We want a ready-built 5-inch FPV quadcopter for freestyle pilots who now buy a frame, motors and boards separately and lose a weekend to soldering. They fly hard outdoors for a few minutes at a time, with full throttle only for seconds, and they crash into grass and dirt most days. Plan on 1,500 a year at a middle price. Cost counts, but not so much that a tumble ends the day.

It flies on the pilot's own 4-cell pack, 14.8 V with an XT60 plug and about 180 g, plus a 120 g action camera. I want 13 N of thrust from each rotor at full throttle. Keep it under 500 g without the battery. With the propellers off it has to fit a 260 x 250 x 75 mm space in a backpack. It must carry the digital video unit our pilots use (44 x 37.8 x 14.4 mm) with its two antennas, and a 19 mm camera held by M2 screws at its sides. Pilots must be able to set the camera anywhere from level to at least 40 degrees up. Spares should be the common ones: boards on 30.5 mm square holes, motors on a 16 mm screw circle, propellers with a 5 mm bore. After a broken arm, the pilot should be flying again with hand tools and a spare, without taking the boards out. The video unit should be reachable without disturbing the camera or the boards.

We have a general workshop that does sheet work, welding, machining, casting, printing, moulding and board assembly, and the usual trade suppliers for electronics, hardware and stock material. Tell me plainly what still needs flight testing.

**Design reasoning**

**What the flying asks for**

The craft may weigh up to 500 g and carries 300 g, so it hovers on at most 0.8 × 9.81 = 7.8 N. Four rotors at 13 N give 52 N, more than six times that. The load cases are 13 N up at each arm's end, full current for seconds, and crashes, which land on arm ends, nose and tail.

**Design decisions**

1. **A wide X.** Opposite motors are 232 mm apart, left and right axes 184 mm, front and rear 141 mm. A square X on the same diagonal leaves 164 − 124.5 = 39.5 mm between the left and right discs. The blade tips turn about 34 mm above the ground, where the antenna holder is 42.6 mm wide round the tail posts, so they would hit it. The wide X leaves 59.6 mm there and about 17 mm between front and rear discs.

2. **Battery on top, electronics in an open cage.** A battery underneath would take every landing. A loose pack could fall on someone, so a rubber-lined hook-and-loop strap, 20 mm wide, holds it to the front deck. The strap is stuck to the deck's underside and stays there when the pack is changed. The camera sits in the nose, the boards in the middle, the video unit in the tail. The cage is 28 mm high inside. The stack's screw tips end 3 mm under the deck, and the video unit leaves room below it for the capacitor and battery leads.

3. **Four separate arms.** A one-piece frame has fewer screws, but one broken arm scraps it. Each arm is held between the bottom plate and the short middle plate by an arm screw, a brace screw and a stack screw. Its root is forked round the stack screw, so it slides out while the boards stay. One shape serves all four corners, two turned over.

4. **Routed phenolic laminate for all plates.** It needs no tooling, doesn't conduct beside bare solder joints, and doesn't screen the antennas. Aluminium sheet would stay bent after a crash. Carbon-epoxy is several times stiffer but costs more and conducts. The arms are 5 mm thick with a 9 mm shank. Bending at the inner end of the shank is 13 N × 74 mm / (9 × 5² / 6) = 26 MPa, against about 100 MPa for the material. With a modulus near 7 GPa the tip rises about 2.7 mm; a 4 mm arm would rise nearly twice as far.

5. **Direct-drive outrunners.** The stator is 23 × 6 mm, wound to 2500 KV, which gives 3.8 mN·m per ampere. At 2400 KV the propeller would turn at 30,000 rpm on 34 A and lift an estimated 12.6 N, 0.4 N too little. The voltage lost on the way is then (14.8 − 30,000 / 2400) / 34 = 0.068 V per ampere. With the same loss, 2500 KV gives 2500 × (14.8 − 37 × 0.068) = 30,700 rpm and 12.6 × (30.7 / 30)² = 13.2 N. That needs an estimated 0.126 N·m, or 33 A plus 4 A at no load. The motor gives 0.095 N·m lasting and 0.15 N·m at its peak (40 A), so full throttle is a burst rating, as the duty allows. A full pack starts at 16.8 V and draws more, so the throttle limit that keeps each motor within 40 A has still to be worked out.
   - A mild steel ring, 1.3 mm thick behind the magnets, carries the flux. An aluminium bell carries the ring and keeps the rotor light.
   - Two 684 bearings sit in the base. Thrust passes through a screw, washer and O-ring under the lower one.
   - The air gap is 0.2 mm, so the ring, bell and base have close fits.

6. **Three-bladed polycarbonate propellers, 124.5 mm across.** They are clamped on the bell by an M5 locknut. Polycarbonate bends where a brittle plastic would snap.

7. **Soft pieces where it lands.** The arm guards with feet, both bumpers, the video unit's caps and the antenna holder are TPU. The feet hold the bottom plate 6.5 mm off the ground.

8. **Two decks.** The rear one comes off alone to reach the video unit. The front deck has a tongue screwed to the middle of the rear brace, so it stays firm without its neighbour.

9. **Camera between two side plates.** It turns on its M2 screws, with nylon washers for friction. The deck is notched 16.4 mm wide so that the 14.4 mm lens can rise through it.

**Power, heat and wiring**

- One board carries four 50 A channels. Full throttle takes about 4 × 37 = 148 A. The XT60 is rated 60 A, so it too relies on short bursts.
- A finned heat sink is bonded over the MOSFETs on the board's top side. At about that current the board loses an estimated 13 W. In the air stream of flight, 43 cm² of sink and board at 50 W/m²K gives a rise of about 60 °C.
- The battery leads are 4 mm thick and drop from the board through a notch in the middle plate. They run between the arm roots and along the capacitor to the plug.
- Three leads per motor run along the arm under cloth tape, arch over the plate's edge and come down on their pads over the sink's bevelled edge.
- The video harness has a slack loop so that the unit can be lifted and unplugged. The camera cable has a bow for tilt.

**How the pieces are made**

- Plates: routed, with inside corners open to a small cutter.
- Bell and motor base: 7075, turned, then milled. Standoffs are turned and braces milled, also in 7075.
- Shaft: 420 stainless, turned, hardened, ground.
- TPU pieces and propellers: injection moulded with draft. At 6,000 guards and 6,000 propellers a year, a mould beats printing.
- Battery and rear pads: cut from 2 mm EPDM sheet.
- Boards: assembled in house.
- Bought: wound stators, magnets, bearings, camera, video unit, antennas, plugs, screws, battery straps.

**Order of assembly**

1. Press the nuts into the middle plate; add arms, then the bottom plate.
2. Build and balance the rotors, close the motors, and screw motors and guards to the arms.
3. Solder the battery leads and capacitor under the speed controller and seat it. Bond the heat sink, then solder the motor leads from above while the frame is open.
4. Add braces, bumpers and standoffs.
5. Plug harness and camera cable into the video unit, set it in the tail, then add the flight controller.
6. Stick the battery pad and the strap to the front deck. Slide on the antenna holder, then fit the camera, front deck, rear deck and rear pad.
7. Fit propellers last, after the motor test.

For service, six screws from above free the rear deck, and the battery plug stays on its leads. An arm needs two screws out and its stack screw eased. The tape is cut and the motor moves to the new arm with its leads still soldered.

**Check against the brief**

| Target | Verdict |
|---|---|
| 13 N per rotor | Not shown yet: the estimate is 13.2 N at 2500 KV; the margin is thin and still to be tested. The KV has to be confirmed by measured thrust and current before the stators are ordered |
| Under 500 g | Not yet shown: 429 g with the strap but without the cables, the components on the boards and the mount, which leaves 71 g for them; the finished craft must be weighed |
| 260 × 250 × 75 mm | Met without the action camera's mount: about 235 × 225 × 67. The mount must add no more than 8 mm of height, or come off for packing |
| Pack and action camera, 300 g | Lift met, with about 53 N against 7.8 N, but the strap's hold on the pack in flips and crashes has to be proved before release. Carrying the action camera is missed: it could fall on someone, so a mount must come with the craft. Its place has to be worked out, clear of the propellers and the flight camera's view and in balance with the pack |
| Camera level to 40° | Met: 0 to 45°; the margin is thin, as the lens's lock ring passes about 0.25 mm under the deck at 45° |
| XT60 pack, video unit with two antennas, camera, 30.5, 16 and 5 mm interfaces | Met |
| Arm off, boards in | Met by the fork |
| Video unit access | Met: the rear deck comes off by its own six screws, and the camera and boards stay fixed |
| Daily crashes | To be tested |
| Middle price | Not costed; parts, moulds and labour have to be priced at 1,500 a year |
| Still to be flown | Flight control on the soft arms; heat of motors, speed controller and XT60 in full-throttle bursts; the strap; crashes into grass and dirt |

**Weak spots**

- The arms are soft. About 50 g (motor, propeller, guard and the arm's end) on a spring of 13 / 2.7 = 4.8 N/mm sways near 50 Hz, which may trouble the flight control. This is the first thing to fly; if the sway does trouble it, the arms need thicker laminate or carbon-epoxy.
- In still air the speed controller bears full current only for seconds.
- There is no fuse; pulling the plug is the only isolation. A short after a crash could start a fire, but a fuse that blew in flight would drop the craft, and such quadcopters usually fly without one. A printed card in each box must therefore warn the pilot to pull the plug after every crash and to check the leads before plugging in again. The card doesn't exist yet, and the hazard stays open until you have said whether a warning is enough.
- Tolerances can take half of the 0.2 mm air gap.
- The bumpers' screw heads stand 0.15 mm out of their recesses.
- Blades thick enough to mould well cost some power.

The model that follows has no mount for the action camera. This holds up its release, because someone could be hurt.

design.py (build123d, millimetres) builds the pieces and their assembly, and ends with product, the parts list, where each made piece names the folder of its shop programs. Its other words: bodies: what moves as one, the first standing still; joins: how the copies of a body hold; joints: a tree, each at 0 in the pose drawn; holds_by: the pair that keeps a setting, or hand, or load; cables: drawn only; order: each copy with the way it comes from, and how far; show: about six seconds of the product at work; yearly: how many are made in a year; spec: the ratings, loads, sizes and flows of such a product; drives: what moves each axis; tools: tool points with their payload; balances: it walks, flies, swims or balances; tolerances: datums, sizes and fits that matter, by piece. Part 1 of 2:

FILE: design.py
"""The nose points to -y, the craft's left is +x."""

import math

from build123d import *


# ---- Layout
WHEELBASE, DIAGONAL, ARM_ANGLE = 232, 37.5, 33.5
MOTOR_X, MOTOR_Y = WHEELBASE / 2 * math.cos(math.radians(DIAGONAL)), WHEELBASE / 2 * math.sin(math.radians(DIAGONAL))
QUARTERS = [(-1, -1), (1, -1), (1, 1), (-1, 1)]
ROTORS = ["front right", "front left", "rear left", "rear right"]
BLADE_ANGLES = [47, 107, 85, 63]
SIDES = (-1, 1)
FOOT_H, ARM_T, BOTTOM_T, PLATE_T, CAGE_H = 9, 5, 2.5, 2, 28
ARM_Z = FOOT_H
BOTTOM_Z, MIDDLE_Z, DECK_Z = ARM_Z - BOTTOM_T, ARM_Z + ARM_T, ARM_Z + CAGE_H
BRACE_Z, DECK_TOP = MIDDLE_Z + PLATE_T, DECK_Z + PLATE_T
NOSE_POST, TAIL_POST, BRACE_POST, ARM_NUT = (12.25, -85), (17, 87.5), (13.5, 29.5), (25, 22.5)
STACK = 30.5 / 2  # flight stack pattern, 30.5 square
M2_HOLE, M25_HOLE, M3_HOLE, NUT_HOLE, HEAD_HOLE = 2.2, 2.7, 3.2, 4.2, 6.2
DRAFT = 1.5

CORNER_R, SLOT_W, VENT_PITCH, VENT_LONG, VENT_SHORT = 2, 2.2, 5.3, 22, 14
ARM_W = 9
ARM_PAD = [(22, 0), (17.8, 5.8), (3.5, 11), (-0.5, 10), (-7, 11), (-19, ARM_W / 2, 10)]
ARM_SHANK = 74
ARM_ROOT = [(22, 31, 4), (16.5, 33.5), (9.5, 33.5), (9.5, 6), (15, 6), (29.5, 19.5, 4)]  # in the frame's x and y
ARM_RELIEF, ARM_SLOT_X, ARM_SLOT_L = 7, 14.5, 7
ARM_FORK_L = 12  # from the stack screw out through the inner end
WAIST = [(17, 8, 6), (28, 18, 3), (30, 23, 3), (26, 27.3, 3)]
NOSE_EDGE = [(4, -85.5), (9.5, -89), (13.5, -89), (16, -86)]
TAIL_EDGE = [(21, 82), (21, 89.5), (18.5, 92)]
BOTTOM_NOSE, BOTTOM_TAIL = [(16, -60, 20), (19, -33, 4)], [(19, 33, 3), (19, 80)]
BOTTOM_WINDOW, BOTTOM_WINDOWS_Y = [(2.5, -8), (5.5, -4), (5.5, 4), (2.5, 8)], (-37, 0, 70)
BOTTOM_VENT_Y = -66
MIDDLE_END = [(19, 31, 4), (16.5, 33.5), (9.5, 33.5), (9.5, 20, 3), (7.5, 10.5, 3)]
DECK_NOSE = [(4.5, -76.5, 3), (8.2, -82), (8.2, -87), (10.5, -89), (14, -89), (16.3, -86.5), (16.3, -81), (15.3, -79), (15.3, -38), (17.5, -34), (17.5, -24), (16.8, -22)]
SEAM_Y, SEAM_X, SEAM_GAP, TONGUE_X, TONGUE_Y = 25.5, 16.8, 0.2, 5, 33.5
DECK_TAIL = [(17.5, 34), (16.3, 36), (16.3, 77), (21, 82), (21, 89.5), (18, 93)]
FRONT_VENT_Y, REAR_VENT_Y = -58, 53
DECK_EYE = [(0, 9.5), (4.3, 20.5), (-4.3, 20.5)]
EYE_R = 1.2
STRAP_BEVEL, STRAP_BEVEL_L = 0.8, 20  # where the battery strap wraps the front deck
STRAP_W, STRAP_T = 20, 1.5

# ---- Camera, 19 mm micro size, and its side plates
CAMERA_Y, CAMERA_Z, CAMERA_TILT, CAMERA_RANGE = -75, 26.5, 9, 45
CAMERA_W, CAMERA_BACK, CAMERA_FRONT, CAMERA_NOSE, CAMERA_NOSE_W = 19, 8, 3, 6, 15.4
LENS_D, LENS_FROM, LENS_TO, BARREL_D, BARREL_FROM = 14.4, 10.5, 16, 12, 2.5  # M12 x 0.5 lens mount
WASHER_T = 0.3
CHEEK_X = CAMERA_W / 2 + WASHER_T + PLATE_T / 2
CHEEK_FRONT, CHEEK_DIP = -81.7, (-69, -53, 1.2)
TAB_L, TAB_SLOT_L, TAB_SLOT_W, TAB_RELIEF, TOP_TABS, BOTTOM_TABS = 4, 5.5, 2.1, 1.7, (-76, -46), (-76, -63)
CHEEK_NIP = 0.04  # the side plates are this much taller than the standoffs at each end, so that deck and bottom plate spring over them and clamp them
CHEEK_H = CAGE_H + 2 * CHEEK_NIP
CHEEK_REAR = [(-58, 0, 0), (-55.5, 8.5), (-48.5, 10), (-46.5, 16), (-44, 19), (-41, CHEEK_H, 0)]
ARC_SLOT_R, ARC_SLOT_W, ARC_SLOT_SPAN = 4.2, 1.8, 50

# ---- Standoffs and braces
POST_D, POST_WAIST, POST_END, POST_TAPER, POST_THREAD = 6, 4.8, 5.5, 1.2, 7
BRACE_T, BRACE_H, BRACE_THREAD = 5, DECK_Z - BRACE_Z, 5.5
BRACE_EDGE = [(8.5, 2.5), (10, 0, 0), (17, 0, 0), (16.7, 4.5), (15.3, 8.5), (15.3, 12.5), (16.7, 16.5), (17, BRACE_H, 0)]
BRACE_WINDOW = [(12.8, 7.5), (12.8, 12), (9, 18.5), (5, 18.5), (3, 16)]
BRACE_R, BRACE_CHAMFER = 1.7, 0.4

# ---- Motor 2306; heights from the arm's top face
MOTOR_PCD, BASE_FOOT_D, BASE_FOOT_H, BASE_NECK_D, BASE_FILLET = 16, 5.4, 3, 12.2, 1.7  # the usual "16 x 16" motor mount
BEARING_BORE, BEARING_D, BEARING_W, BEARING_RACE = 4, 9, 4, (5.6, 6)  # 684
LOWER_BEARING_Z, BASE_SHOULDER_D, BEARING_SEAT_D = 1.5, 8, BEARING_D - 0.01
STATOR_D, STATOR_H, STATOR_Z, STATOR_BORE, STATOR_YOKE_D, SLOTS = 23, 6, 6.3, 11, 13.4, 12
STATOR_TOP = STATOR_Z + STATOR_H
UPPER_BEARING_Z = STATOR_TOP - BEARING_W
TOOTH_W, SHOE_T, SHOE_ANGLE, COIL_OVER = 2.2, 0.7, 23, 1.6  # teeth and yoke carry the magnets' flux at 1.6 T
COIL_ENDS = [(6.9, 3.4), (10.4, 5.2)]  # radius, width
AIR_GAP, POLES, MAGNET_H, MAGNET_ANGLE, MAGNET_TOP = 0.2, 14, 7, 18, 13
BELL_D, RING_Z, RING_TOP = 28, 5.5, 14.2
RING_BORE, RING_SEAT_D = 25.4, 26.4  # the wall behind the magnets carries their flux at 1.6 T, and is bored out above it for the bell's spigot
BELL_Z, BELL_ROOF, BELL_TOP, BELL_INSIDE_D, BELL_HUB_D, BELL_SEAT_D = 12.9, 14.3, 18, 24.4, 8, 11
BELL_CROWN = [(BELL_D / 2, 14.9), (13, 15.4), (BELL_SEAT_D / 2, 17.3)]
FINGER_W, FINGER_H = 1.5, 1  # the bell's spigot runs on between the magnets as fingers, which space them and guide the ring
FINGER_Z = MAGNET_TOP - FINGER_H
RING_STEP_Z = FINGER_Z - 0.15  # clear of the fingers' tips, so that the ring seats on the bell's rim
SPOKES, SPOKE_W, WINDOW_R = 6, 1.6, 1.1
PRESS, RING_PLAY, GLUE_GAP, LEAD_IN = 0.03, 0.03, 0.04, 0.3
SPIGOT_D = RING_SEAT_D - RING_PLAY  # bonded in the ring with retaining compound
SHAFT_D, SHAFT_TOP, SHAFT_COLLAR_D, JOURNAL_D, SHAFT_THREAD, SHAFT_TAP = 5, 31, 5.6, 4, 8, 5.5  # M5 propeller shaft
SHANK_D, BELL_BORE, TIP_HOLE = SHAFT_D - 0.04, 5.1, (2.05, 3)  # thread and shank pass freely through the bell's bore, ahead of the press seat
PUTTY_H = 1.5
ORING_CORD, ORING_SQUEEZED, SHAFT_WASHER_T = 1, 0.8, 0.5
SHAFT_Z = LOWER_BEARING_Z - ORING_SQUEEZED

# ---- Propeller 4.9 x 4.3, three blades; the outer half has that pitch on its no-lift line
HUB_D, HUB_H, HUB_BORE, HUB_DRAFT, BLADES = 13, 6.5, 5, 0.08, 3
CAMBER, NOSE_L, TAIL_T, TRAILING_EDGE = 0.04, 1.2, 1.3, 0.3  # an elliptic nose, so many thicknesses long; the body tapers to TAIL_T, and the tail is faired from there
BLADE = [  # radius; y and z of the leading edge; y and z of the trailing edge; thickness, which swells into the hub; length of the tail
    (3, 4.2, 4.6, -4.2, 1.2, 3.6, 0.8),
    (6.5, 5.2, 5.1, -5.2, 1.0, 2.9, 0.8),
    (10, 6.3, 5.6, -6.3, 0.8, 2.2, 0.8),
    (16, 7.8, 6.0, -7.4, 0.7, 1.7, 0.7),
    (23, 8.6, 6.3, -6.2, 1.2, 1.5, 0.7),
    (31, 8.4, 6.2, -4.0, 1.9, 1.35, 0.8),
    (40, 7.1, 5.6, -2.9, 2.3, 1.3, 1.3),
    (49, 5.2, 4.6, -2.6, 2.2, 1.25, 2.4),
    (56, 3.2, 3.5, -2.3, 2.0, 1.2, 2.4),
    (62.2, 0.4, 2.4, -1.9, 1.8, 1.05, 1.2),
]

SKID_T, GUARD_WALL_H = 2.5, 4
GUARD_TIP = [(24.4, 0), (19.2, 7.5), (3.5, 13.2)]
GUARD_HEEL = [(2, 10.8), (-0.5, 10), (-7, 11), (-19, ARM_W / 2)]
GUARD_SOLE = [(23, 0), (18.6, 7.2), (3.5, 12.8), (1.9, 10.4), (-0.5, 9.6), (-7, 10.6), (-16.5, 4.2)]
GUARD_WALL_END, GUARD_VENT = 3, 6
SEAT_D, SEAT_T = 6, 1  # holes for the screw heads in guards and bumpers, and what is left under the heads in the bumpers
CLAMP_HOLES, GUARD_HOLES = (45, 225), (135, 315)  # two motor screws pass through the guard and bear on the arm itself, and two hold the guard
SUNK_HEAD_D, SUNK_SEAT_D, GUARD_SCREW_Z = 6.72, 6.8, -2.2  # ISO 10642 M3 in the guards, its top so far under the arm
FOOT_TOP, FOOT_TIP = [(-4.5, 2), (-10.5, 4), (-16.5, 3.6)], [(-9, 1), (-10.2, 1.6), (-11.5, 1.4)]
FOOT_POCKET_X, FOOT_POCKET_D, FOOT_POCKET_H = -10.5, (2, 5), 6  # cored out under the arm
NOSE_BUMPER = [(3.3, -87.8), (8.9, -91.3), (14.6, -91.3), (18.3, -86.9), (18.3, -80), (7, -80), (5, -82)]
TAIL_BUMPER = [(7, 86), (11, 82), (23.2, 82), (23.2, 90.4), (19.4, 94.2)]
EAR_X, EAR_W, EAR_SLIT, EAR_HOLES = 15, 8, 1.2, [(96.5, 9.4, 4.2), (101, 9.2, 2)]  # slit clips for a receiver's T antenna
EAR_EDGE = [(92.5, 4.2, 0), (100.5, 4.2, 4), (104, 9, 4), (100.5, 15, 5), (92.5, 15, 1)]
UNIT_W, UNIT_L, UNIT_H, UNIT_R, UNIT_Y, UNIT_Z = 37.8, 44, 14.4, 4, 55.5, 26  # DJI air unit
CAP_FROM, CAP_WALL, CAP_END_WALL, CAP_WINDOW, CAP_BEVEL, CAP_EDGE_R = 10, 1.9, 1.4, (32.5, 11.4), 0.9, 1.5
LEG_Y, LEG_W, LEG_TO, RIB_W, RIB_SLOPE, RIB_SQUEEZE, PEG_L, PEG_W, PEG_H = 15, 4, 17.5, 4.5, (16.5, 20), 0.2, 4, 2, 2  # pegs

# ---- Antenna holder, also of TPU: it grips standoffs and antennas, is squeezed between the plates, and its stalks fold in a crash
HOLDER_FOOT, HOLDER_TOP = ARM_Z - RIB_SQUEEZE, DECK_Z + RIB_SQUEEZE
SLEEVE_SIDE = [(83, HOLDER_FOOT), (92, HOLDER_FOOT), (92, 24), (96.5, 27), (96.5, HOLDER_TOP), (83, HOLDER_TOP), (83, 29), (88.3, 26.5), (88.3, 14), (87, 13), (83, 13)]
SLEEVE_PLAN = [(13.05, 83), (19, 83), (21.3, 85.3), (21.3, 89.5), (16.5, 96.5), (12.9, 96.5)]
SLEEVE_BORE, SLEEVE_WAIST, STALK_R, HOLDER_WALL = 5.8, 5.5, 3, (93.4, 96.5)  # the wall's front and back
WALL_EDGE = [(0, 20.5), (8, 21), (14, 25.5), (14, HOLDER_TOP - 0.1), (0, HOLDER_TOP + 0.1)]
STALK_ROOT, STALK_ANGLES = (88, 21), (49.5, -6)
STALK = [(1, 8.8, 14), (33, 8.8, 12.8), (38, 13.6, 16.4), (48, 13.6, 16.4), (52, 13, 15.4), (54.5, 12.2, 14.2)]  # along, across flats, across corners
STALK_WEB = [(93.4, 21), (106, 21), (101, 29), (101, 33), (93.4, 33)]
STEM_D, STEM_FROM, ANTENNA_D, ANTENNA_FROM, ANTENNA_TO, SCOOP_D, SCOOP_AT = 4.4, 22, 10, 39, 56, 9.5, 55
PLUG_WAY = [(-2, 4, 7.5), (ANTENNA_FROM, 4.8, 8.3)]  # along, wide and tall: a slot in each stalk that passes the elbow plug
ANTENNA_GRIP = (0.4, 0.1)  # what the socket is narrower than the antenna's cap, at its floor and at its mouth

# ---- Battery pads
PAD_T, GROOVE_W, GROOVE_DEPTH, GROOVE_PITCH, GROOVE_ANGLE, GROOVES = 2, 0.6, 0.3, 2, 50, 31
MAIN_PAD = [(11.5, 12), (17.3, 18.5, 1), (7, 25.3), (2, 26.3)]
REAR_PAD = [(3, 37.5), (13.2, 45), (13.2, 57), (9.5, 61), (3.5, 66.5)]

# ---- Boards and what is wired to them
BOARD_T, BOARD_HOLE, ESC_Z, FC_Z = 1.6, 4, 18.7, 28.4
ESC_EDGE = [(21.5, -20.5), (21.5, 20.5), (8.5, 20.5, 1), (8.5, 25, 1)]
FC_SIZE, FC_R = 37, 3
PHASE_PAD_X, PHASE_PITCH, BATTERY_PAD, BATTERY_HOLE, CAPACITOR_PAD = 20, 5.3, (5.3, 22), 3, (1.3, 23)
GROMMET_D, GROMMET_LIP, PRESS_NUT_H, ARM_NUT_H = 6.4, 1.2, 1.5, 2.5
SPACER_Z, SPACER_H = ESC_Z + BOARD_T + GROMMET_LIP, 2
FET_X, FET_PITCH, CORNER_FET, FET_BODY = 14.6, 5.8, (9.05, 15.8), (5.9, 5.2, 1)  # MOSFETs in the 5 x 6 SON case
SINK_X, SINK_Y, SINK_T, SINK_GAP, SINK_CORNER_R, SINK_BEVEL = 17, 18.5, 1.8, 1.6, 1, 0.8  # the heat sink over the speed controller's bridges
SINK_POST_R, SINK_NOTCH = 3.3, (6, -14.8, 2.3)  # it is located between the four spacers with 0.3 of play, and clears the harness's socket
FINS, FIN_W, FIN_PITCH, FIN_H = 3, 1.4, 3.4, 1.8  # in the lane between the motor leads
THERMAL_PAD_EDGE = [(SINK_X, SINK_Y), (6.5, SINK_Y), (6.5, 10.8), (10.9, 10.8)]  # over six MOSFETs, and clear of the small parts
SINK_Z = ESC_Z + BOARD_T + SINK_GAP
SOCKET_DEPTH, SOCKET_H, PLUG_OUT, PLUG_IN = 4.25, 2.9, 2, 2.8  # JST SH, pitch 1
ESC_SOCKET, FC_SOCKET, VIDEO_SOCKET = (0, -20), (-18, 5.6), (0, 18)  # the middle of each mouth
XT60_Y, XT60_W, XT60_T, XT60_SCREW_X, XT60_PIN_X, XT60_UP, XT60_DOWN, XT60_CUP, XT60_FLANGE = 89, 16, 8.2, 10.5, 3.6, 3.3, 8, 4.5, 3  # XT60 panel plug
XT60_PIN_D, CUP_SLEEVE_T, CUP_SLEEVE_L, BATTERY_LEAD_D = 4.2, 0.4, 7, 4  # 12 AWG leads, with heat-shrink over the solder cups
PLUS = 1  # the side of x on which battery plus lies: an XT60's square end is plus, and its chamfered end minus
CAPACITOR_D, CAPACITOR_L, CAPACITOR_Y = 8, 20, 42
COAX_X, COAX_Z, COAX_TONGUE, CAMERA_SOCKET_DROP = 6, 26.8, (6, 1.2), 3  # the camera cable and its two sockets
MMCX_X, MMCX_Z, MMCX_W, UNIT_SOCKET_X, UNIT_SOCKET_Z = 8, 23, 3.6, -2.5, 27.5
LEAD_D, TAPE_FROM, TAPE_TO, TAPE_T, SHRINK_X, SHRINK_L, SHRINK_SLOPE, LEAD_Z = 1.8, -73, -55, 0.4, -10.7, 11, 10, 3.8


# ---- Helpers
def outline(corners, radius=0, plane=Plane.XY):
    """A polygon with rounded corners; a corner's third number is its own radius."""
    turning = sum(a[0] * b[1] - a[1] * b[0] for a, b in zip(corners, [*corners[1:], corners[0]]))
    with BuildSketch(plane) as shape:
        Polygon(*[c[:2] for c in corners[::1 if turning > 0 else -1]], align=None)
        for x, y, *own in corners:
            if r := own[0] if own else radius:
                fillet(shape.vertices().sort_by_distance((x, y, 0))[0], r)
    return shape.sketch


def across_x(half):
    """The corners of one half, and back along their mirror image in x."""
    return [*half, *[(-c[0], *c[1:]) for c in reversed(half) if c[0]]]


def across_y(half):
    return [*half, *[(c[0], -c[1], *c[2:]) for c in reversed(half) if c[1]]]


def pair(x, y):
    return [(side * x, y) for side in SIDES]


def four(x, y):
    return [(sx * x, sy * y) for sx, sy in QUARTERS]


def on_arm(x, y, *radius):
    """A point of the frame's rear left quarter, as the arm has it: the motor at the origin, x outward."""
    point = Vector(x - MOTOR_X, y - MOTOR_Y).rotate(Axis.Z, -ARM_ANGLE)
    return (point.X, point.Y, *radius)


def vents(y):
    """Three slots side by side."""
    with BuildSketch() as slots:
        with Locations((0, y)):
            SlotOverall(VENT_LONG, SLOT_W, rotation=90)
        with Locations(*pair(VENT_PITCH, y)):
            SlotOverall(VENT_SHORT, SLOT_W, rotation=90)
    return slots.sketch


def eyes():
    """Two three-cornered openings, point to point."""
    return [outline([(x, side * y) for x, y in DECK_EYE], EYE_R).face() for side in SIDES]


def tab_slots(tabs):
    with BuildSketch() as slots:
        with Locations(*[at for y in tabs for at in pair(CHEEK_X, y)]):
            SlotOverall(TAB_SLOT_L, TAB_SLOT_W, rotation=90)
    return slots.sketch


def level(z):
    return Plane.XY.offset(z)


def turned(profile):
    """A half section (radius, z), to be revolved about z."""
    return outline(profile, plane=Plane.XZ)


def motor_holes(angles=CLAMP_HOLES + GUARD_HOLES):
    return Locations(*[Vector(MOTOR_PCD / 2, 0).rotate(Axis.Z, angle) for angle in angles])


ON_Z = (Align.CENTER, Align.CENTER, Align.MIN)
UNDER_Z = (Align.CENTER, Align.CENTER, Align.MAX)


# ---- Laminate plates
def make_arm():
    """The same piece serves all four corners; two are turned over. With two screws out, its fork slides off the stack screw and the boards stay."""
    pad = across_y(ARM_PAD)
    root = [(-ARM_SHANK, ARM_W / 2, 4), *[on_arm(*c) for c in ARM_ROOT], (-ARM_SHANK, -ARM_W / 2, 3)]
    with BuildPart() as arm:
        extrude(outline([*pad[:len(ARM_PAD)], *root, *pad[len(ARM_PAD):]], CORNER_R), ARM_T / 2, both=True)
        with BuildSketch():
            Circle(ARM_RELIEF / 2)
            with motor_holes():
                Circle(M3_HOLE / 2)
            with Locations(on_arm(*ARM_NUT), on_arm(*BRACE_POST), on_arm(STACK, STACK)):
                Circle(M3_HOLE / 2)
            with Locations((ARM_SLOT_X, 0)):
                SlotOverall(ARM_SLOT_L, SLOT_W)
            with Locations(on_arm(STACK, STACK)):
                Rectangle(ARM_FORK_L, M3_HOLE, align=(Align.MAX, Align.CENTER))
        extrude(amount=ARM_T, both=True, mode=Mode.SUBTRACT)
    return arm.part


def make_bottom_plate():
    waist = across_y(WAIST[::-1])[::-1]
    with BuildPart() as plate:
        extrude(outline(across_x([*NOSE_EDGE, *BOTTOM_NOSE, *waist, *BOTTOM_TAIL, *TAIL_EDGE]), CORNER_R), BOTTOM_T)
        with BuildSketch():
            with Locations(*pair(*NOSE_POST), *pair(*TAIL_POST), *four(*BRACE_POST), *four(*ARM_NUT)):
                Circle(M3_HOLE / 2)
            with Locations(*four(STACK, STACK)):
                Circle(HEAD_HOLE / 2)
            with Locations(*[at for side in SIDES for at in pair(CAP_FROM + PEG_L / 2, UNIT_Y + side * LEG_Y)]):
                SlotCenterToCenter(PEG_L, SLOT_W)
        extrude(amount=BOTTOM_T, mode=Mode.SUBTRACT)
        for at in BOTTOM_WINDOWS_Y:
            extrude(outline(across_x([(x, at + y) for x, y in BOTTOM_WINDOW]), CORNER_R), BOTTOM_T, mode=Mode.SUBTRACT)
        extrude(vents(BOTTOM_VENT_Y), BOTTOM_T, mode=Mode.SUBTRACT)
        extrude(tab_slots(BOTTOM_TABS), BOTTOM_T, mode=Mode.SUBTRACT)
    return plate.part


def make_middle_plate():
    with BuildPart() as plate:
        extrude(outline(across_x(across_y([*WAIST, *MIDDLE_END][::-1])), CORNER_R), PLATE_T)
        with BuildSketch():
            with Locations(*four(*BRACE_POST)):
                Circle(M3_HOLE / 2)
            with Locations(*four(*ARM_NUT), *four(STACK, STACK)):
                Circle(NUT_HOLE / 2)
        extrude(amount=PLATE_T, mode=Mode.SUBTRACT)
    return plate.part


def make_front_deck():
    seam = [(SEAM_X, SEAM_Y, 0.5), (TONGUE_X, SEAM_Y), (TONGUE_X, TONGUE_Y, 4)]
    with BuildPart() as deck:
        extrude(outline(across_x([*DECK_NOSE, *seam]), CORNER_R), PLATE_T)
        with BuildSketch():
            with Locations(*pair(*NOSE_POST), *pair(BRACE_POST[0], -BRACE_POST[1]), (0, BRACE_POST[1])):
                Circle(M3_HOLE / 2)
        extrude(amount=PLATE_T, mode=Mode.SUBTRACT)
        extrude(vents(FRONT_VENT_Y), PLATE_T, mode=Mode.SUBTRACT)
        extrude(eyes(), PLATE_T, mode=Mode.SUBTRACT)
        extrude(tab_slots(TOP_TABS), PLATE_T, mode=Mode.SUBTRACT)
        for x, y in pair(SEAM_X + STRAP_BEVEL, 0):
            with BuildSketch(level(PLATE_T)):
                with Locations((x, y)):
                    SlotCenterToCenter(STRAP_BEVEL_L, 4 * STRAP_BEVEL, rotation=90)
            extrude(amount=-1.5 * STRAP_BEVEL, taper=45, mode=Mode.SUBTRACT)
    return deck.part


def make_rear_deck():
    """It comes off alone, to reach the air unit, and leaves the battery plug behind."""
    x, y = TONGUE_X + SEAM_GAP, SEAM_Y + SEAM_GAP
    seam = [(x, TONGUE_Y + SEAM_GAP, 4), (x, y), (DECK_TAIL[0][0], y, 0.5)]
    notch_x, notch_y = XT60_W / 2 + SEAM_GAP, XT60_Y - XT60_T / 2 - SEAM_GAP
    notch = [(notch_x, DECK_TAIL[-1][1], 0.5), (notch_x, notch_y, EYE_R)]
    with BuildPart() as deck:
        extrude(outline(across_x([*seam, *DECK_TAIL, *notch]), CORNER_R), PLATE_T)
        with BuildSketch():
            with Locations(*pair(*TAIL_POST), *pair(*BRACE_POST)):
                Circle(M3_HOLE / 2)
            with Locations(*pair(XT60_SCREW_X, XT60_Y)):
                Circle(M25_HOLE / 2)
        extrude(amount=PLATE_T, mode=Mode.SUBTRACT)
        extrude(vents(REAR_VENT_Y), PLATE_T, mode=Mode.SUBTRACT)
    return deck.part


def make_camera_plate():
    """Drawn lying flat: its x is the frame's y, its y the height above its lower edge."""
    start, end, dip = CHEEK_DIP
    tabs = [(y, -PLATE_T / 2) for y in BOTTOM_TABS] + [(y, CHEEK_H + PLATE_T / 2) for y in TOP_TABS]
    with BuildPart() as plate:
        with BuildSketch():
            add(outline([(CHEEK_FRONT, 0, 0), *CHEEK_REAR, (CHEEK_FRONT, CHEEK_H, 0)], CORNER_R))
            with Locations(*tabs):
                Rectangle(TAB_L, PLATE_T)
            with Locations(*[(y + side * (TAB_L + TAB_RELIEF) / 2, min(max(z, 0), CHEEK_H)) for y, z in tabs for side in SIDES]):
                Circle(TAB_RELIEF / 2, mode=Mode.SUBTRACT)
            with Locations(((start + end) / 2, CHEEK_H)):
                SlotOverall(end - start, 2 * dip, mode=Mode.SUBTRACT)
            with Locations((CAMERA_Y, CAMERA_Z - ARM_Z + CHEEK_NIP)):
                Circle(M2_HOLE / 2, mode=Mode.SUBTRACT)
                with PolarLocations(0, 3, start_angle=30):
                    SlotArc(Edge.make_circle(ARC_SLOT_R, start_angle=-ARC_SLOT_SPAN / 2, end_angle=ARC_SLOT_SPAN / 2), ARC_SLOT_W, mode=Mode.SUBTRACT)
        extrude(amount=PLATE_T / 2, both=True)
    return plate.part


# ---- Aluminium pieces of the cage
def make_standoff():
    r, waist = POST_D / 2, POST_WAIST / 2
    lower = [(0, POST_THREAD), (1.5, POST_THREAD), (1.5, 0), (r - LEAD_IN, 0), (r, LEAD_IN), (r, POST_END), (waist, POST_END + POST_TAPER)]
    with BuildPart() as post:
        revolve(turned([*lower, *[(x, CAGE_H - z) for x, z in reversed(lower)]]), Axis.Z)
    return post.part


def make_brace():
    """A windowed bulkhead, standing on z = 0."""
    with BuildPart() as brace:
        extrude(outline(across_x(BRACE_EDGE), BRACE_R, Plane.XZ), BRACE_T / 2, both=True)
        extrude(outline(across_x(BRACE_WINDOW), BRACE_R, Plane.XZ), BRACE_T, both=True, mode=Mode.SUBTRACT)
        chamfer([e for face in brace.faces().filter_by(Axis.Y) for e in face.edges()], BRACE_CHAMFER)
        with Locations(*[(x, 0, z) for x, _ in pair(*BRACE_POST) for z in (0, BRACE_H)]):
            Cylinder(1.5, 2 * BRACE_THREAD, mode=Mode.SUBTRACT)
        with Locations((0, 0, BRACE_H)):
            Cylinder(1.5, BRACE_H / 2, align=UNDER_Z, mode=Mode.SUBTRACT)
    return brace.part


# ---- Motor
def make_motor_base():
    seat, shoulder, tube, neck = BEARING_SEAT_D / 2, BASE_SHOULDER_D / 2, (STATOR_BORE - GLUE_GAP) / 2, BASE_NECK_D / 2
    lower, c = LOWER_BEARING_Z + BEARING_W, LEAD_IN
    with BuildPart() as base:
        with BuildSketch() as cross:
            for angle in (45, -45):
                SlotCenterToCenter(MOTOR_PCD, BASE_FOOT_D, rotation=angle)
            Circle(neck + LEAD_IN)
            fillet([v for v in cross.vertices() if math.hypot(v.X, v.Y) < neck + 2 * LEAD_IN and abs(v.Y) > 1], BASE_FILLET)
            with motor_holes():
                Circle(1.5, mode=Mode.SUBTRACT)
        extrude(amount=BASE_FOOT_H)
        revolve(turned([(0, BASE_FOOT_H), (neck, BASE_FOOT_H), (neck, STATOR_Z), (tube, STATOR_Z), (tube, STATOR_TOP - c), (tube - c, STATOR_TOP), (0, STATOR_TOP)]), Axis.Z)
        bore = [(0, 0), (seat + c, 0), (seat, c), (seat, lower), (shoulder, lower), (shoulder, UPPER_BEARING_Z), (seat, UPPER_BEARING_Z), (seat, STATOR_TOP - c), (seat + c, STATOR_TOP), (0, STATOR_TOP)]
        revolve(turned(bore), Axis.Z, mode=Mode.SUBTRACT)
    return base.part


def bell_windows():
    with BuildSketch() as windows:
        Circle(BELL_INSIDE_D / 2)
        Circle(BELL_SEAT_D / 2, mode=Mode.SUBTRACT)
        with PolarLocations(BELL_D / 4, SPOKES):
            Rectangle(BELL_D / 2, SPOKE_W, mode=Mode.SUBTRACT)
        fillet(windows.vertices(), WINDOW_R)
    return windows.sketch


def make_bell():
    bore, spigot, c = BELL_BORE / 2, SPIGOT_D / 2, LEAD_IN
    underside = [(bore, BELL_Z + c / 3), (bore + c / 3, BELL_Z), (BELL_HUB_D / 2, BELL_Z), (BELL_HUB_D / 2, BELL_ROOF), (BELL_INSIDE_D / 2, BELL_ROOF), (BELL_INSIDE_D / 2, FINGER_Z)]
    rim = [(spigot - c, FINGER_Z), (spigot, FINGER_Z + c), (spigot, RING_TOP), (BELL_D / 2, RING_TOP)]
    with BuildPart() as bell:
        revolve(turned([*underside, *rim, *BELL_CROWN, (BELL_SEAT_D / 2, BELL_TOP), (bore, BELL_TOP)]), Axis.Z)
        extrude(bell_windows(), BELL_TOP, mode=Mode.SUBTRACT)
        with BuildSketch(level(MAGNET_TOP)):
            Circle(BELL_D / 2)
            Circle(BELL_SEAT_D / 2, mode=Mode.SUBTRACT)
            with PolarLocations(spigot, POLES):
                Rectangle(BELL_D - BELL_INSIDE_D, FINGER_W, mode=Mode.SUBTRACT)
        extrude(amount=-FINGER_H, mode=Mode.SUBTRACT)
    return bell.part


def make_flux_ring():
    inner, seat, outer = RING_BORE / 2, RING_SEAT_D / 2, BELL_D / 2
    with BuildPart() as ring:
        revolve(turned([(inner, RING_Z), (outer, RING_Z), (outer, RING_TOP), (seat + LEAD_IN / 2, RING_TOP), (seat, RING_TOP - LEAD_IN), (seat, RING_STEP_Z), (inner, RING_STEP_Z)]), Axis.Z)
    return ring.part


def make_shaft():
    journal, seat, r, c = JOURNAL_D / 2, (BELL_BORE + PRESS) / 2, SHANK_D / 2, LEAD_IN
    lower = [(0, SHAFT_Z + SHAFT_TAP), (1.25, SHAFT_Z + SHAFT_TAP), (1.25, SHAFT_Z), (journal - c / 2, SHAFT_Z), (journal, SHAFT_Z + c), (journal, STATOR_TOP)]
    upper = [(seat, BELL_Z), (seat, BELL_TOP - c), (r, BELL_TOP), (r, SHAFT_TOP - SHAFT_THREAD)]
    screw = [(SHAFT_D / 2, SHAFT_TOP - SHAFT_THREAD), (SHAFT_D / 2, SHAFT_TOP - 2 * c), (SHAFT_D / 2 - 2 * c, SHAFT_TOP), (0, SHAFT_TOP)]
    with BuildPart() as shaft:
        revolve(turned([*lower, (SHAFT_COLLAR_D / 2, STATOR_TOP), (SHAFT_COLLAR_D / 2, BELL_Z), *upper, *screw]), Axis.Z)
        with Locations((0, 0, SHAFT_TOP)):
            Hole(TIP_HOLE[0] / 2, TIP_HOLE[1])
    return shaft.part


def make_stator_core():
    with BuildPart() as core:
        with BuildSketch():
            Circle(STATOR_D / 2)
            Circle(STATOR_D / 2 - SHOE_T, mode=Mode.SUBTRACT)
            with PolarLocations(STATOR_D / 2, SLOTS, start_angle=180 / SLOTS):
                Rectangle(4 * SHOE_T, STATOR_D / 2 * math.radians(360 / SLOTS - SHOE_ANGLE), mode=Mode.SUBTRACT)
            with PolarLocations((STATOR_D - SHOE_T) / 4, SLOTS):
                Rectangle((STATOR_D - SHOE_T) / 2, TOOTH_W)
            Circle(STATOR_YOKE_D / 2)
            Circle(STATOR_BORE / 2, mode=Mode.SUBTRACT)
        extrude(amount=STATOR_H)
    return core.part


def make_winding():
    """Twelve coils, linked underneath."""
    with BuildPart() as coil:
        for radius, width in COIL_ENDS:
            with BuildSketch(Plane.YZ.offset(radius)):
                RectangleRounded(width, STATOR_H + 2 * COIL_OVER, COIL_OVER - 0.1)
        loft()
        Box(STATOR_D, TOOTH_W, STATOR_H, mode=Mode.SUBTRACT)
    with BuildPart() as winding:
        with PolarLocations(0, SLOTS):
            add(coil.part)
        with BuildSketch(Plane.XY.offset(-STATOR_H / 2 - COIL_OVER + 0.3)):
            Circle(COIL_ENDS[0][0] + 1.5)
            Circle(COIL_ENDS[0][0] + 0.6, mode=Mode.SUBTRACT)
        extrude(amount=0.7)
    return winding.part


def make_magnet():
    inner, outer = STATOR_D / 2 + AIR_GAP, RING_BORE / 2 - GLUE_GAP / 2
    with BuildPart() as magnet:
        revolve(turned([(inner, 0), (outer, 0), (outer, MAGNET_H), (inner, MAGNET_H)]), Axis.Z, MAGNET_ANGLE)
    return magnet.part


def make_putty():
    """A dab in the gap between two magnets; its place and size differ from rotor to rotor."""
    with BuildPart() as dab:
        revolve(turned([(BELL_INSIDE_D / 2, 0), (RING_BORE / 2, 0), (RING_BORE / 2, PUTTY_H), (BELL_INSIDE_D / 2, PUTTY_H)]), Axis.Z, 360 / POLES - MAGNET_ANGLE)
    return dab.part


def make_ring(bore, outside, height):
    """A bearing's ring, a washer or a spacer."""
    with BuildPart() as ring:
        Cylinder(outside / 2, height, align=ON_Z)
        Cylinder(bore / 2, height, align=ON_Z, mode=Mode.SUBTRACT)
    return ring.part


def make_o_ring():
    with BuildPart() as ring:
        Torus((BEARING_BORE + ORING_CORD) / 2, ORING_CORD / 2)
    return ring.part


# ---- Propellers
def blade_point(row, hand, share, lift=0):
    """A point so far above the camber line, at that share of the chord behind the leading edge."""
    x, lead_y, lead_z, trail_y, trail_z = row[:5]
    chord = lead_y - trail_y
    return (x, hand * (lead_y - share * chord), lead_z + share * (trail_z - lead_z) + 4 * share * (1 - share) * CAMBER * chord + lift)


def blade_section(row, hand):
    """An aerofoil: from the tail along the underside, round the nose, and back over the top; two arcs run on to the trailing edge."""
    chord, most = row[1] - row[3], row[5]
    tail = 1 - row[6] / chord
    nose = min(NOSE_L * most / chord, 0.8 * tail)
    steps, points = [k / 7 for k in range(-7, 8)], []
    for v in steps:
        share = tail * v * v
        thick = most * math.sqrt(1 - (1 - share / nose) ** 2) if share < nose else most - max(most - TAIL_T, 0) * ((share - nose) / (tail - nose)) ** 2
        points.append(blade_point(row, hand, share, math.copysign(thick / 2, v)))
    body = Edge.make_spline(points, parameters=steps)
    upper, lower = (blade_point(row, hand, 1, side * TRAILING_EDGE / 2) for side in (1, -1))
    return Face(Wire([body, Edge.make_tangent_arc(body @ 1, body % 1, upper), Edge.make_line(upper, lower), Edge.make_tangent_arc(body @ 0, -(body % 0), lower)]))


def propeller(hand):
    """hand is 1 for the one that turns anticlockwise, seen from above, and -1 for its mirror image. The hub is solid behind the blades' roots."""
    with BuildPart() as blade:
        loft([blade_section(row, hand) for row in BLADE])
    with BuildPart() as prop:
        Cone(HUB_D / 2, HUB_D / 2 - HUB_DRAFT, HUB_H, align=ON_Z, rotation=(0, 0, 180))
        with PolarLocations(0, BLADES):
            add(blade.part)
        Cone(HUB_BORE / 2 + HUB_DRAFT, HUB_BORE / 2, HUB_H, align=ON_Z, mode=Mode.SUBTRACT)
    return prop.part


def make_propeller_ccw():
    return propeller(1)


def make_propeller_cw():
    return propeller(-1)


# ---- TPU pieces
def screw_seat():
    """The room for a screw in a skid that hangs under z = 0."""
    with BuildPart() as seat:
        revolve(turned([(0, 0), (M3_HOLE / 2, 0), (M3_HOLE / 2, -SEAT_T), (SEAT_D / 2, -SEAT_T), (SEAT_D / 2, -SKID_T), (0, -SKID_T)]), Axis.Z)
    return seat.part


def countersunk_seat():
    """The room for a countersunk screw in a guard, open past the foot."""
    hole, mouth, apex = M3_HOLE / 2, SUNK_SEAT_D / 2, GUARD_SCREW_Z + SUNK_HEAD_D / 2
    with BuildPart() as seat:
        revolve(turned([(0, 0), (hole, 0), (hole, apex - hole), (mouth, apex - mouth), (mouth, -FOOT_H), (0, -FOOT_H)]), Axis.Z)
    return seat.part


def make_arm_guard():
    """z = 0 is the arm's underside."""
    with BuildPart() as wall:
        extrude(outline([*across_y(GUARD_TIP[::-1]), *across_y(ARM_PAD[2::-1])[::-1]]), GUARD_WALL_H, taper=DRAFT)
        end = GUARD_TIP[-1][0]
        extrude(outline([(end, 0), (end + GUARD_WALL_END, GUARD_WALL_H), (end, GUARD_WALL_H)], plane=Plane.XZ), BELL_D, both=True, mode=Mode.SUBTRACT)
    with BuildPart() as guard:
        loft([outline(across_y(GUARD_SOLE), plane=level(-SKID_T)), outline(across_y([*GUARD_TIP, *GUARD_HEEL]))], ruled=True)
        loft([outline(across_y(FOOT_TIP), plane=level(-FOOT_H)), outline(across_y(FOOT_TOP), plane=level(-SKID_T))], ruled=True)
        add(wall.part)
        with BuildSketch():
            Circle(GUARD_VENT / 2)
            with motor_holes(CLAMP_HOLES):
                Circle(SEAT_D / 2)
        extrude(amount=-SKID_T, mode=Mode.SUBTRACT)
        with motor_holes(GUARD_HOLES):
            add(countersunk_seat(), mode=Mode.SUBTRACT)
        with Locations((FOOT_POCKET_X, 0)):
            Cone(FOOT_POCKET_D[0] / 2, FOOT_POCKET_D[1] / 2, FOOT_POCKET_H, align=UNDER_Z, mode=Mode.SUBTRACT)
    return guard.part


def make_nose_bumper():
    """z = 0 is the bottom plate's underside."""
    plan = outline(across_x(NOSE_BUMPER))
    with BuildPart() as bumper:
        extrude(plan, BOTTOM_T, taper=DRAFT)
        extrude(outline(across_x([*NOSE_EDGE, BOTTOM_NOSE[0][:2]])), BOTTOM_T, mode=Mode.SUBTRACT)
        extrude(plan, SKID_T, dir=(0, 0, -1), taper=DRAFT)
        with Locations(*pair(*NOSE_POST)):
            add(screw_seat(), mode=Mode.SUBTRACT)
    return bumper.part


def ear_openings():
    """Seen from the side: two holes, the larger one slit open to the front."""
    with BuildSketch(Plane.YZ) as openings:
        for y, z, d in EAR_HOLES:
            with Locations((y, z - BOTTOM_Z)):
                Circle(d / 2)
        with Locations((EAR_HOLES[0][0], BOTTOM_T)):
            Rectangle(EAR_HOLES[0][0] - EAR_EDGE[0][0], EAR_SLIT, align=(Align.MAX, Align.MIN))
    return openings.sketch


def make_tail_bumper():
    """z = 0 is the bottom plate's underside."""
    plan = outline(across_x(TAIL_BUMPER))
    with BuildPart() as ear:
        extrude(outline([(y, z - BOTTOM_Z, r) for y, z, r in EAR_EDGE], plane=Plane.YZ), EAR_W, both=True)
        flank = across_x([(EAR_W / 2 - 0.2, -FOOT_H), (EAR_W / 2, BOTTOM_T), (EAR_W / 2 - 0.3, 2 * FOOT_H)])
        extrude(outline(flank, plane=Plane.XZ), -WHEELBASE, mode=Mode.INTERSECT)
    with BuildPart() as bumper:
        extrude(plan, BOTTOM_T, taper=DRAFT)
        extrude(outline(across_x([(TAIL_EDGE[0][0], UNIT_Y), *TAIL_EDGE[1:]])), BOTTOM_T, mode=Mode.SUBTRACT)
        extrude(plan, SKID_T, dir=(0, 0, -1), taper=DRAFT)
        with Locations(*pair(EAR_X, 0)):
            add(ear.part)
        extrude(ear_openings(), EAR_X + EAR_W, both=True, mode=Mode.SUBTRACT)
        with Locations(*pair(*TAIL_POST)):
            add(screw_seat(), mode=Mode.SUBTRACT)
    return bumper.part


def cap_body(length, height, to, corner, edge=0):
    """A drafted block from the cap's mouth outward, with round upright corners."""
    with BuildPart() as body:
        with BuildSketch(Plane.YZ.offset(CAP_FROM)):
            Rectangle(length, height)
        extrude(amount=to - CAP_FROM, taper=DRAFT / 2)
        fillet(body.faces().sort_by(Axis.X)[-1].edges().filter_by(Axis.Z), corner)
        if edge:
            lids = body.faces().sort_by(Axis.Z)
            fillet([e for lid in (lids[0], lids[-1]) for e in lid.edges() if e.center().X > CAP_FROM + 1], edge)
    return body.part


def cap_room():
    """The air unit's size at its floor, and wider by the draft at its mouth."""
    slack = 2 * (UNIT_W / 2 - CAP_FROM) * math.tan(math.radians(DRAFT / 2))
    return cap_body(UNIT_L + slack, UNIT_H + slack, UNIT_W / 2, UNIT_R - 0.2)


def make_cradle_cap():
    """One of two caps that are pushed on the air unit; the origin is the unit's middle."""
    top, floor, lid = DECK_Z + RIB_SQUEEZE - UNIT_Z, ARM_Z - UNIT_Z, UNIT_H / 2 + CAP_WALL
    with BuildPart() as cap:
        add(cap_body(UNIT_L + 2 * CAP_END_WALL, 2 * lid, UNIT_W / 2 + CAP_WALL, UNIT_R + CAP_END_WALL, CAP_EDGE_R))
        with BuildSketch(Plane.YZ.offset(CAP_FROM)):
            with Locations(*pair(LEG_Y, floor)):
                Rectangle(LEG_W, -floor - UNIT_H / 2, align=(Align.CENTER, Align.MIN))
        extrude(amount=LEG_TO - CAP_FROM, taper=DRAFT / 3)
        with BuildSketch(Plane.YZ.offset(CAP_FROM)):
            with Locations(*pair(LEG_Y, top)):
                Rectangle(RIB_W, top - UNIT_H / 2, align=(Align.CENTER, Align.MAX))
        extrude(amount=RIB_SLOPE[1] - CAP_FROM, taper=DRAFT / 3)
        extrude(outline([(RIB_SLOPE[0], top), (RIB_SLOPE[1], lid), (RIB_SLOPE[1], top)], plane=Plane.XZ), UNIT_L, both=True, mode=Mode.SUBTRACT)
        with BuildSketch(Plane.YZ.offset(CAP_FROM)):
            with Locations(*pair(LEG_Y, floor)):
                Rectangle(PEG_W, 2 * PEG_H)
        extrude(amount=PEG_L, taper=DRAFT / 2)
        add(cap_room(), mode=Mode.SUBTRACT)
        with BuildSketch(Plane.YZ.offset(UNIT_W / 2 - 1)):
            RectangleRounded(*CAP_WINDOW, 0.5)
        extrude(amount=2 * CAP_WALL, mode=Mode.SUBTRACT)
        chamfer(cap.faces().sort_by(Axis.X)[-1].inner_wires()[0].edges(), CAP_BEVEL)
    return cap.part


def stalk_plane(angle, along=0):
    """Square to an antenna's axis, so far along it."""
    return Plane((0, *STALK_ROOT), x_dir=(1, 0, 0), z_dir=(0, math.cos(math.radians(angle)), math.sin(math.radians(angle)))).offset(along)


def antenna_room(angle):
    """The slot in a stalk, and the socket that the antenna's cap is pushed into."""
    with BuildPart() as room:
        for along, wide, tall in PLUG_WAY:
            with BuildSketch(stalk_plane(angle, along)):
                SlotOverall(tall, wide, rotation=90)
        loft(ruled=True)
        with Locations(stalk_plane(angle, ANTENNA_FROM)):
            Cone(*[(ANTENNA_D - grip) / 2 for grip in ANTENNA_GRIP], ANTENNA_TO - ANTENNA_FROM, align=ON_Z)
    return room.part


def post_room():
    """A sleeve's bore, narrowest at the standoff's waist."""
    with BuildPart() as room:
        revolve(turned([(0, HOLDER_FOOT), (SLEEVE_BORE / 2, HOLDER_FOOT), (SLEEVE_WAIST / 2, (ARM_Z + DECK_Z) / 2), (SLEEVE_BORE / 2, HOLDER_TOP), (0, HOLDER_TOP)]), Axis.Z)
    return room.part


def make_antenna_holder():
    """In the frame's coordinates."""
    front, back = HOLDER_WALL
    inner, outer, wall_end = SLEEVE_PLAN[-1][0], SLEEVE_PLAN[2][0], WALL_EDGE[2][0]
    with BuildPart() as sleeve:
        extrude(outline(SLEEVE_SIDE, plane=Plane.YZ.offset(inner)), outer - inner, taper=DRAFT / 2)
        extrude(outline(SLEEVE_PLAN), DECK_TOP, mode=Mode.INTERSECT)
    with BuildPart() as holder:
        extrude(outline(across_x(WALL_EDGE), plane=Plane.XZ.offset(-front)), front - back - 1)
        extrude(outline(across_x([(wall_end, front), (wall_end, back - 0.1), (0, back + 0.1)])), DECK_TOP, mode=Mode.INTERSECT)
        for angle in STALK_ANGLES:
            loft([outline(across_x([(0, -tall / 2), (wide / 2, -tall / 4), (wide / 2, tall / 4), (0, tall / 2)]), STALK_R, stalk_plane(angle, along)) for along, wide, tall in STALK], ruled=True)
        extrude(outline(STALK_WEB, plane=Plane.YZ), STALK[0][1] / 2 - 1, both=True, taper=DRAFT)
        with Locations((0, front, DECK_Z)):
            Box(4 * outer, 2 * CAGE_H, 4 * CAGE_H, align=(Align.CENTER, Align.MAX, Align.CENTER), mode=Mode.SUBTRACT)
        add(sleeve.part)
        mirror(sleeve.part, Plane.YZ)
        with Locations(*pair(*TAIL_POST)):
            add(post_room(), mode=Mode.SUBTRACT)
        for angle in STALK_ANGLES:
            add(antenna_room(angle), mode=Mode.SUBTRACT)
            with Locations(stalk_plane(angle, SCOOP_AT)):
                Cylinder(SCOOP_D / 2, 2 * outer, rotation=(0, 90, 0), mode=Mode.SUBTRACT)
    return holder.part


# ---- Rubber pads
def grooves(y):
    with BuildSketch(level(PAD_T)) as lines:
        with Locations(Location((0, y), GROOVE_ANGLE)):
            with GridLocations(0, GROOVE_PITCH, 1, GROOVES):
                Rectangle(80, GROOVE_W)
    return lines.sketch


def make_battery_pad():
    with BuildPart() as pad:
        extrude(outline(across_x(across_y(MAIN_PAD[::-1])), CORNER_R), PAD_T)
        extrude(eyes(), PAD_T, mode=Mode.SUBTRACT)
        extrude(grooves(0), -GROOVE_DEPTH, mode=Mode.SUBTRACT)
    return pad.part


def make_rear_pad():
    with BuildPart() as pad:
        extrude(outline(across_x(REAR_PAD), CORNER_R), PAD_T)
        extrude(vents(REAR_VENT_Y), PAD_T, mode=Mode.SUBTRACT)
        extrude(grooves(REAR_VENT_Y), -GROOVE_DEPTH, mode=Mode.SUBTRACT)
    return pad.part


# ---- Boards
def make_speed_controller():
    with BuildPart() as board:
        extrude(outline(across_x(ESC_EDGE), CORNER_R), BOARD_T)
        with Locations(*four(STACK, STACK)):
            Cylinder(BOARD_HOLE / 2, BOARD_T, align=ON_Z, mode=Mode.SUBTRACT)
        with Locations(*pair(*BATTERY_PAD)):
            Cylinder(BATTERY_HOLE / 2, BOARD_T, align=ON_Z, mode=Mode.SUBTRACT)
    return board.part


def bridge_places(sx, sy):
    """The three half bridges of one motor: x, y, and the angle at which each points to its phase."""
    return [*[(sx * FET_X, sy * FET_PITCH * k, 90 - 90 * sx) for k in (0.5, 1.5)], (sx * CORNER_FET[0], sy * CORNER_FET[1], 90 * sy)]


def sink_plan():
    post = STACK - SINK_POST_R
    side = across_y([(post, SINK_Y), (post, post, SINK_POST_R), (SINK_X, post)])
    return outline(across_x([*side, (SINK_NOTCH[0], -SINK_Y), SINK_NOTCH]), SINK_CORNER_R)

def make_heat_sink():
    """Its long edges are bevelled where the motor leads bend down to their pads."""
    with BuildPart() as sink:
        extrude(sink_plan(), SINK_T + FIN_H, dir=(0, 0, 1))
        with BuildSketch(level(SINK_T)):
            Rectangle(2 * SINK_X, 2 * SINK_Y)
            with GridLocations(FIN_PITCH, 0, FINS, 1):
                Rectangle(FIN_W, 2 * SINK_Y, mode=Mode.SUBTRACT)
        extrude(amount=FIN_H, mode=Mode.SUBTRACT)
        for side in SIDES:
            bevel = [(side * (SINK_X - SINK_BEVEL), SINK_T), (side * SINK_X, SINK_T - SINK_BEVEL), (side * SINK_X, SINK_T)]
            extrude(outline(bevel, plane=Plane.XZ), SINK_Y, both=True, mode=Mode.SUBTRACT)
    return sink.part


def make_thermal_pad():
    """One side's, as it has cured round the MOSFETs; z = 0 is the board's top face."""
    with BuildPart() as pad:
        extrude(sink_plan(), SINK_GAP, dir=(0, 0, 1))
        extrude(outline(across_y(THERMAL_PAD_EDGE)), SINK_GAP, mode=Mode.INTERSECT)
        with Locations(*[Location((x, y), angle) for side in SIDES for x, y, angle in bridge_places(1, side)]):
            Box(*FET_BODY, align=ON_Z, mode=Mode.SUBTRACT)
    return pad.part


def make_flight_controller():
    with BuildPart() as board:
        with BuildSketch():
            RectangleRounded(FC_SIZE, FC_SIZE, FC_R)
            with Locations(*four(STACK, STACK)):
                Circle(BOARD_HOLE / 2, mode=Mode.SUBTRACT)
        extrude(amount=BOARD_T)
    return board.part


# ---- Bought parts
def make_button_screw(d, length):
    """ISO 7380."""
    head, high = {3: (5.7, 1.65), 2.5: (4.7, 1.4)}[d]
    with BuildPart() as screw:
        with BuildSketch(Plane.XZ):
            with BuildLine():
                Polyline((0.4 * d, high), (0, high), (0, -length), (0.38 * d, -length), (d / 2, 0.12 * d - length), (d / 2, 0), (head / 2, 0), (head / 2, 0.15 * high))
                RadiusArc((head / 2, 0.15 * high), (0.4 * d, high), -head / 2)
            make_face()
        revolve(axis=Axis.Z)
        with BuildSketch(level(high)):
            RegularPolygon(d / 3, 6, major_radius=False)
        extrude(amount=-0.6 * high, mode=Mode.SUBTRACT)
    return screw.part


def make_countersunk_screw(d, length, head):
    """ISO 10642; z = 0 is the top of its head."""
    with BuildPart() as screw:
        revolve(turned([(0, 0), (0, -length), (0.4 * d, -length), (d / 2, 0.1 * d - length), (d / 2, (d - head) / 2), (head / 2, 0)]), Axis.Z)
        with BuildSketch():
            RegularPolygon(d / 3, 6, major_radius=False)
        extrude(amount=-0.4 * d, mode=Mode.SUBTRACT)
    return screw.part


def make_cap_screw(d, length, head, high, key):
    with BuildPart() as screw:
        Cylinder(d / 2, length, align=UNDER_Z)
        Cylinder(head / 2, high, align=ON_Z)
        with BuildSketch(level(high)):
            RegularPolygon(key / 2, 6, major_radius=False)
        extrude(amount=-1, mode=Mode.SUBTRACT)
    return screw.part


def make_nut(d, flats, height):
    with BuildPart() as nut:
        with BuildSketch():
            RegularPolygon(flats / 2, 6, major_radius=False)
            Circle(d / 2, mode=Mode.SUBTRACT)
        extrude(amount=height)
    return nut.part


def make_propeller_nut():
    """Low flanged M5 locknut."""
    flange, flats, hexagon, height = 11.4, 8, 4.8, 6
    with BuildPart() as nut:
        revolve(turned([(0, 0), (flange / 2, 0), (flange / 2, 0.7), (flats / 2, 1.5), (flats / 2 - 0.1, 1.5), (flats / 2 - 0.1, height - 0.6), (flats / 2 - 0.7, height), (0, height)]), Axis.Z)
        with BuildSketch():
            RegularPolygon(flats / 2, 6, major_radius=False)
        extrude(amount=hexagon)
        Cylinder(SHAFT_D / 2, height, align=ON_Z, mode=Mode.SUBTRACT)
    return nut.part


def make_press_nut():
    with BuildPart() as nut:
        revolve(turned([(1.5, -0.9), (NUT_HOLE / 2, -0.9), (NUT_HOLE / 2, 0), (3.15, 0), (3.15, PRESS_NUT_H), (1.5, PRESS_NUT_H)]), Axis.Z)
    return nut.part


def make_arm_nut():
    """A hexagon press nut, as high as the screw in it reaches."""
    flats, shank = 5.5, (NUT_HOLE + 2 * PRESS) / 2
    with BuildPart() as nut:
        revolve(turned([(1.5, -1.5), (shank, -1.5), (shank, 0), (flats, 0), (flats / 2 + 1, ARM_NUT_H - 0.7), (flats / 2 - 0.2, ARM_NUT_H), (1.5, ARM_NUT_H)]), Axis.Z)
        with BuildSketch():
            RegularPolygon(flats / 2, 6, major_radius=False)
        extrude(amount=ARM_NUT_H, both=True, mode=Mode.INTERSECT)
    return nut.part


def make_grommet(under):
    """z = 0 is the board's underside."""
    r, waist, top = GROMMET_D / 2, BOARD_HOLE / 2, BOARD_T + GROMMET_LIP
    with BuildPart() as grommet:
        revolve(turned([(1.5, -under), (r, -under, 0.5), (r, 0), (waist, 0), (waist, BOARD_T), (r, BOARD_T), (r, top, 0.5), (1.5, top)]), Axis.Z)
    return grommet.part


def make_socket(pins):
    """JST SH side-entry socket on z = 0, its mouth at y = 0 and facing -y."""
    with BuildPart() as socket:
        Box(pins + 2, SOCKET_DEPTH, SOCKET_H, align=(Align.CENTER, Align.MIN, Align.MIN))
        with Locations((0, 0, SOCKET_H / 2)):
            Box(pins + 0.6, 2 * PLUG_IN, 1.9, mode=Mode.SUBTRACT)
    return socket.part


def make_plug(pins):
    with BuildPart() as plug:
        with Locations((0, 0, SOCKET_H / 2)):
            Box(pins + 0.6 + PRESS, PLUG_IN, 1.9 + PRESS, align=(Align.CENTER, Align.MIN, Align.CENTER))
            Box(pins + 1, PLUG_OUT, 2.6, align=(Align.CENTER, Align.MAX, Align.CENTER))
    return plug.part


def make_xt60_housing():
    """z = 0 is the flange's top face."""
    def shroud(wall):
        x, y = XT60_W / 2 - wall, XT60_T / 2 - wall
        return outline(across_y([(PLUS * x, y, 1.2 - wall), (PLUS * (2.5 - x), y), (-PLUS * x, y - 2.5)]), plane=level(XT60_UP))
    with BuildPart() as housing:
        with BuildSketch():
            SlotCenterToCenter(2 * XT60_SCREW_X, 4.4)
            with Locations(*pair(XT60_SCREW_X, 0)):
                Circle(1.25, mode=Mode.SUBTRACT)
        extrude(amount=-XT60_FLANGE)
        extrude(shroud(0), -XT60_UP - XT60_DOWN)
        extrude(shroud(0.8), -8, mode=Mode.SUBTRACT)
        with Locations(*pair(XT60_PIN_X, 0)):
            Cylinder(XT60_PIN_D / 2, 4 * XT60_DOWN, mode=Mode.SUBTRACT)
    return housing.part


def make_xt60_pin():
    r, tip = XT60_PIN_D / 2, XT60_UP - 1.5
    with BuildPart() as pin:
        revolve(turned([(0, -XT60_DOWN - XT60_CUP), (r, -XT60_DOWN - XT60_CUP), (r, tip, 1), (0, tip)]), Axis.Z)
        with Locations((0, 0, tip)), PolarLocations(0, 2, angular_range=180):
            Box(2 * XT60_PIN_D, 0.5, 5, align=UNDER_Z, mode=Mode.SUBTRACT)
    return pin.part


def make_air_unit():
    """A ribbed case round its middle, with the USB-C port toward -x, two MMCX sockets behind, and the harness's and the camera's sockets in front."""
    usb_y, rib = 10.5, 1.6
    with BuildPart() as unit:
        with BuildSketch():
            RectangleRounded(UNIT_W, UNIT_L, UNIT_R)
        extrude(amount=UNIT_H / 2, both=True)
        with Locations(*[(side * UNIT_W / 2, 0, 0) for side in SIDES]):
            with Locations(*[(0, 0, k * rib) for k in range(-3, 4)]):
                Box(1, UNIT_L - 3 * UNIT_R, rib / 2, mode=Mode.SUBTRACT)
        with Locations(*[(k * 1.5 * rib, 0, side * UNIT_H / 2) for k in range(-2, 3) for side in SIDES]):
            Box(rib / 2, UNIT_L - 2 * UNIT_R, 1, mode=Mode.SUBTRACT)
        with BuildSketch(Plane.YZ.offset(-UNIT_W / 2 - rib / 4)):
            with Locations((usb_y, 0)):
                RectangleRounded(11, 6.6, 1)
        extrude(amount=rib)
        with BuildSketch(Plane.YZ.offset(-UNIT_W / 2 - rib / 4)):
            with Locations((usb_y, 0)):
                SlotOverall(8.6, 2.9)
                Rectangle(6.6, 0.7, mode=Mode.SUBTRACT)
        extrude(amount=6, mode=Mode.SUBTRACT)
        with Locations(*[(x, UNIT_L / 2, MMCX_Z - UNIT_Z) for x, _ in pair(MMCX_X, 0)]):
            Cylinder(1.2, 6, rotation=(90, 0, 0), mode=Mode.SUBTRACT)
        with Locations((UNIT_SOCKET_X, -UNIT_L / 2, UNIT_SOCKET_Z - UNIT_Z)):
            Box(6.6, 2 * PLUG_IN, 1.9, mode=Mode.SUBTRACT)
        with Locations((COAX_X, -UNIT_L / 2, COAX_Z - UNIT_Z)):
            Box(COAX_TONGUE[0], 2 * PLUG_IN, COAX_TONGUE[1], mode=Mode.SUBTRACT)
    return unit.part


def make_camera_plug():
    """Along y; y = 0 is the socket's mouth. It is flat enough to pass through the braces' windows."""
    wide, thick = COAX_TONGUE
    with BuildPart() as plug:
        Box(wide + PRESS, PLUG_IN, thick + PRESS, align=(Align.CENTER, Align.MIN, Align.CENTER))
        Box(wide + 1, PLUG_OUT, thick + 1.6, align=(Align.CENTER, Align.MAX, Align.CENTER))
    return plug.part


def make_mmcx_plug():
    """Along y; y = 0 is the air unit's face."""
    with BuildPart() as plug:
        Cylinder(1.2, 3, rotation=(90, 0, 0), align=ON_Z)
        Box(MMCX_W, MMCX_W, MMCX_W, align=(Align.CENTER, Align.MIN, Align.CENTER))
    return plug.part


def make_antenna():
    with BuildPart() as antenna:
        revolve(turned([(0, STEM_FROM), (STEM_D / 2, STEM_FROM), (STEM_D / 2, ANTENNA_FROM), (ANTENNA_D / 2, ANTENNA_FROM), (ANTENNA_D / 2, ANTENNA_TO, 3), (0, ANTENNA_TO)]), Axis.Z)
    return antenna.part
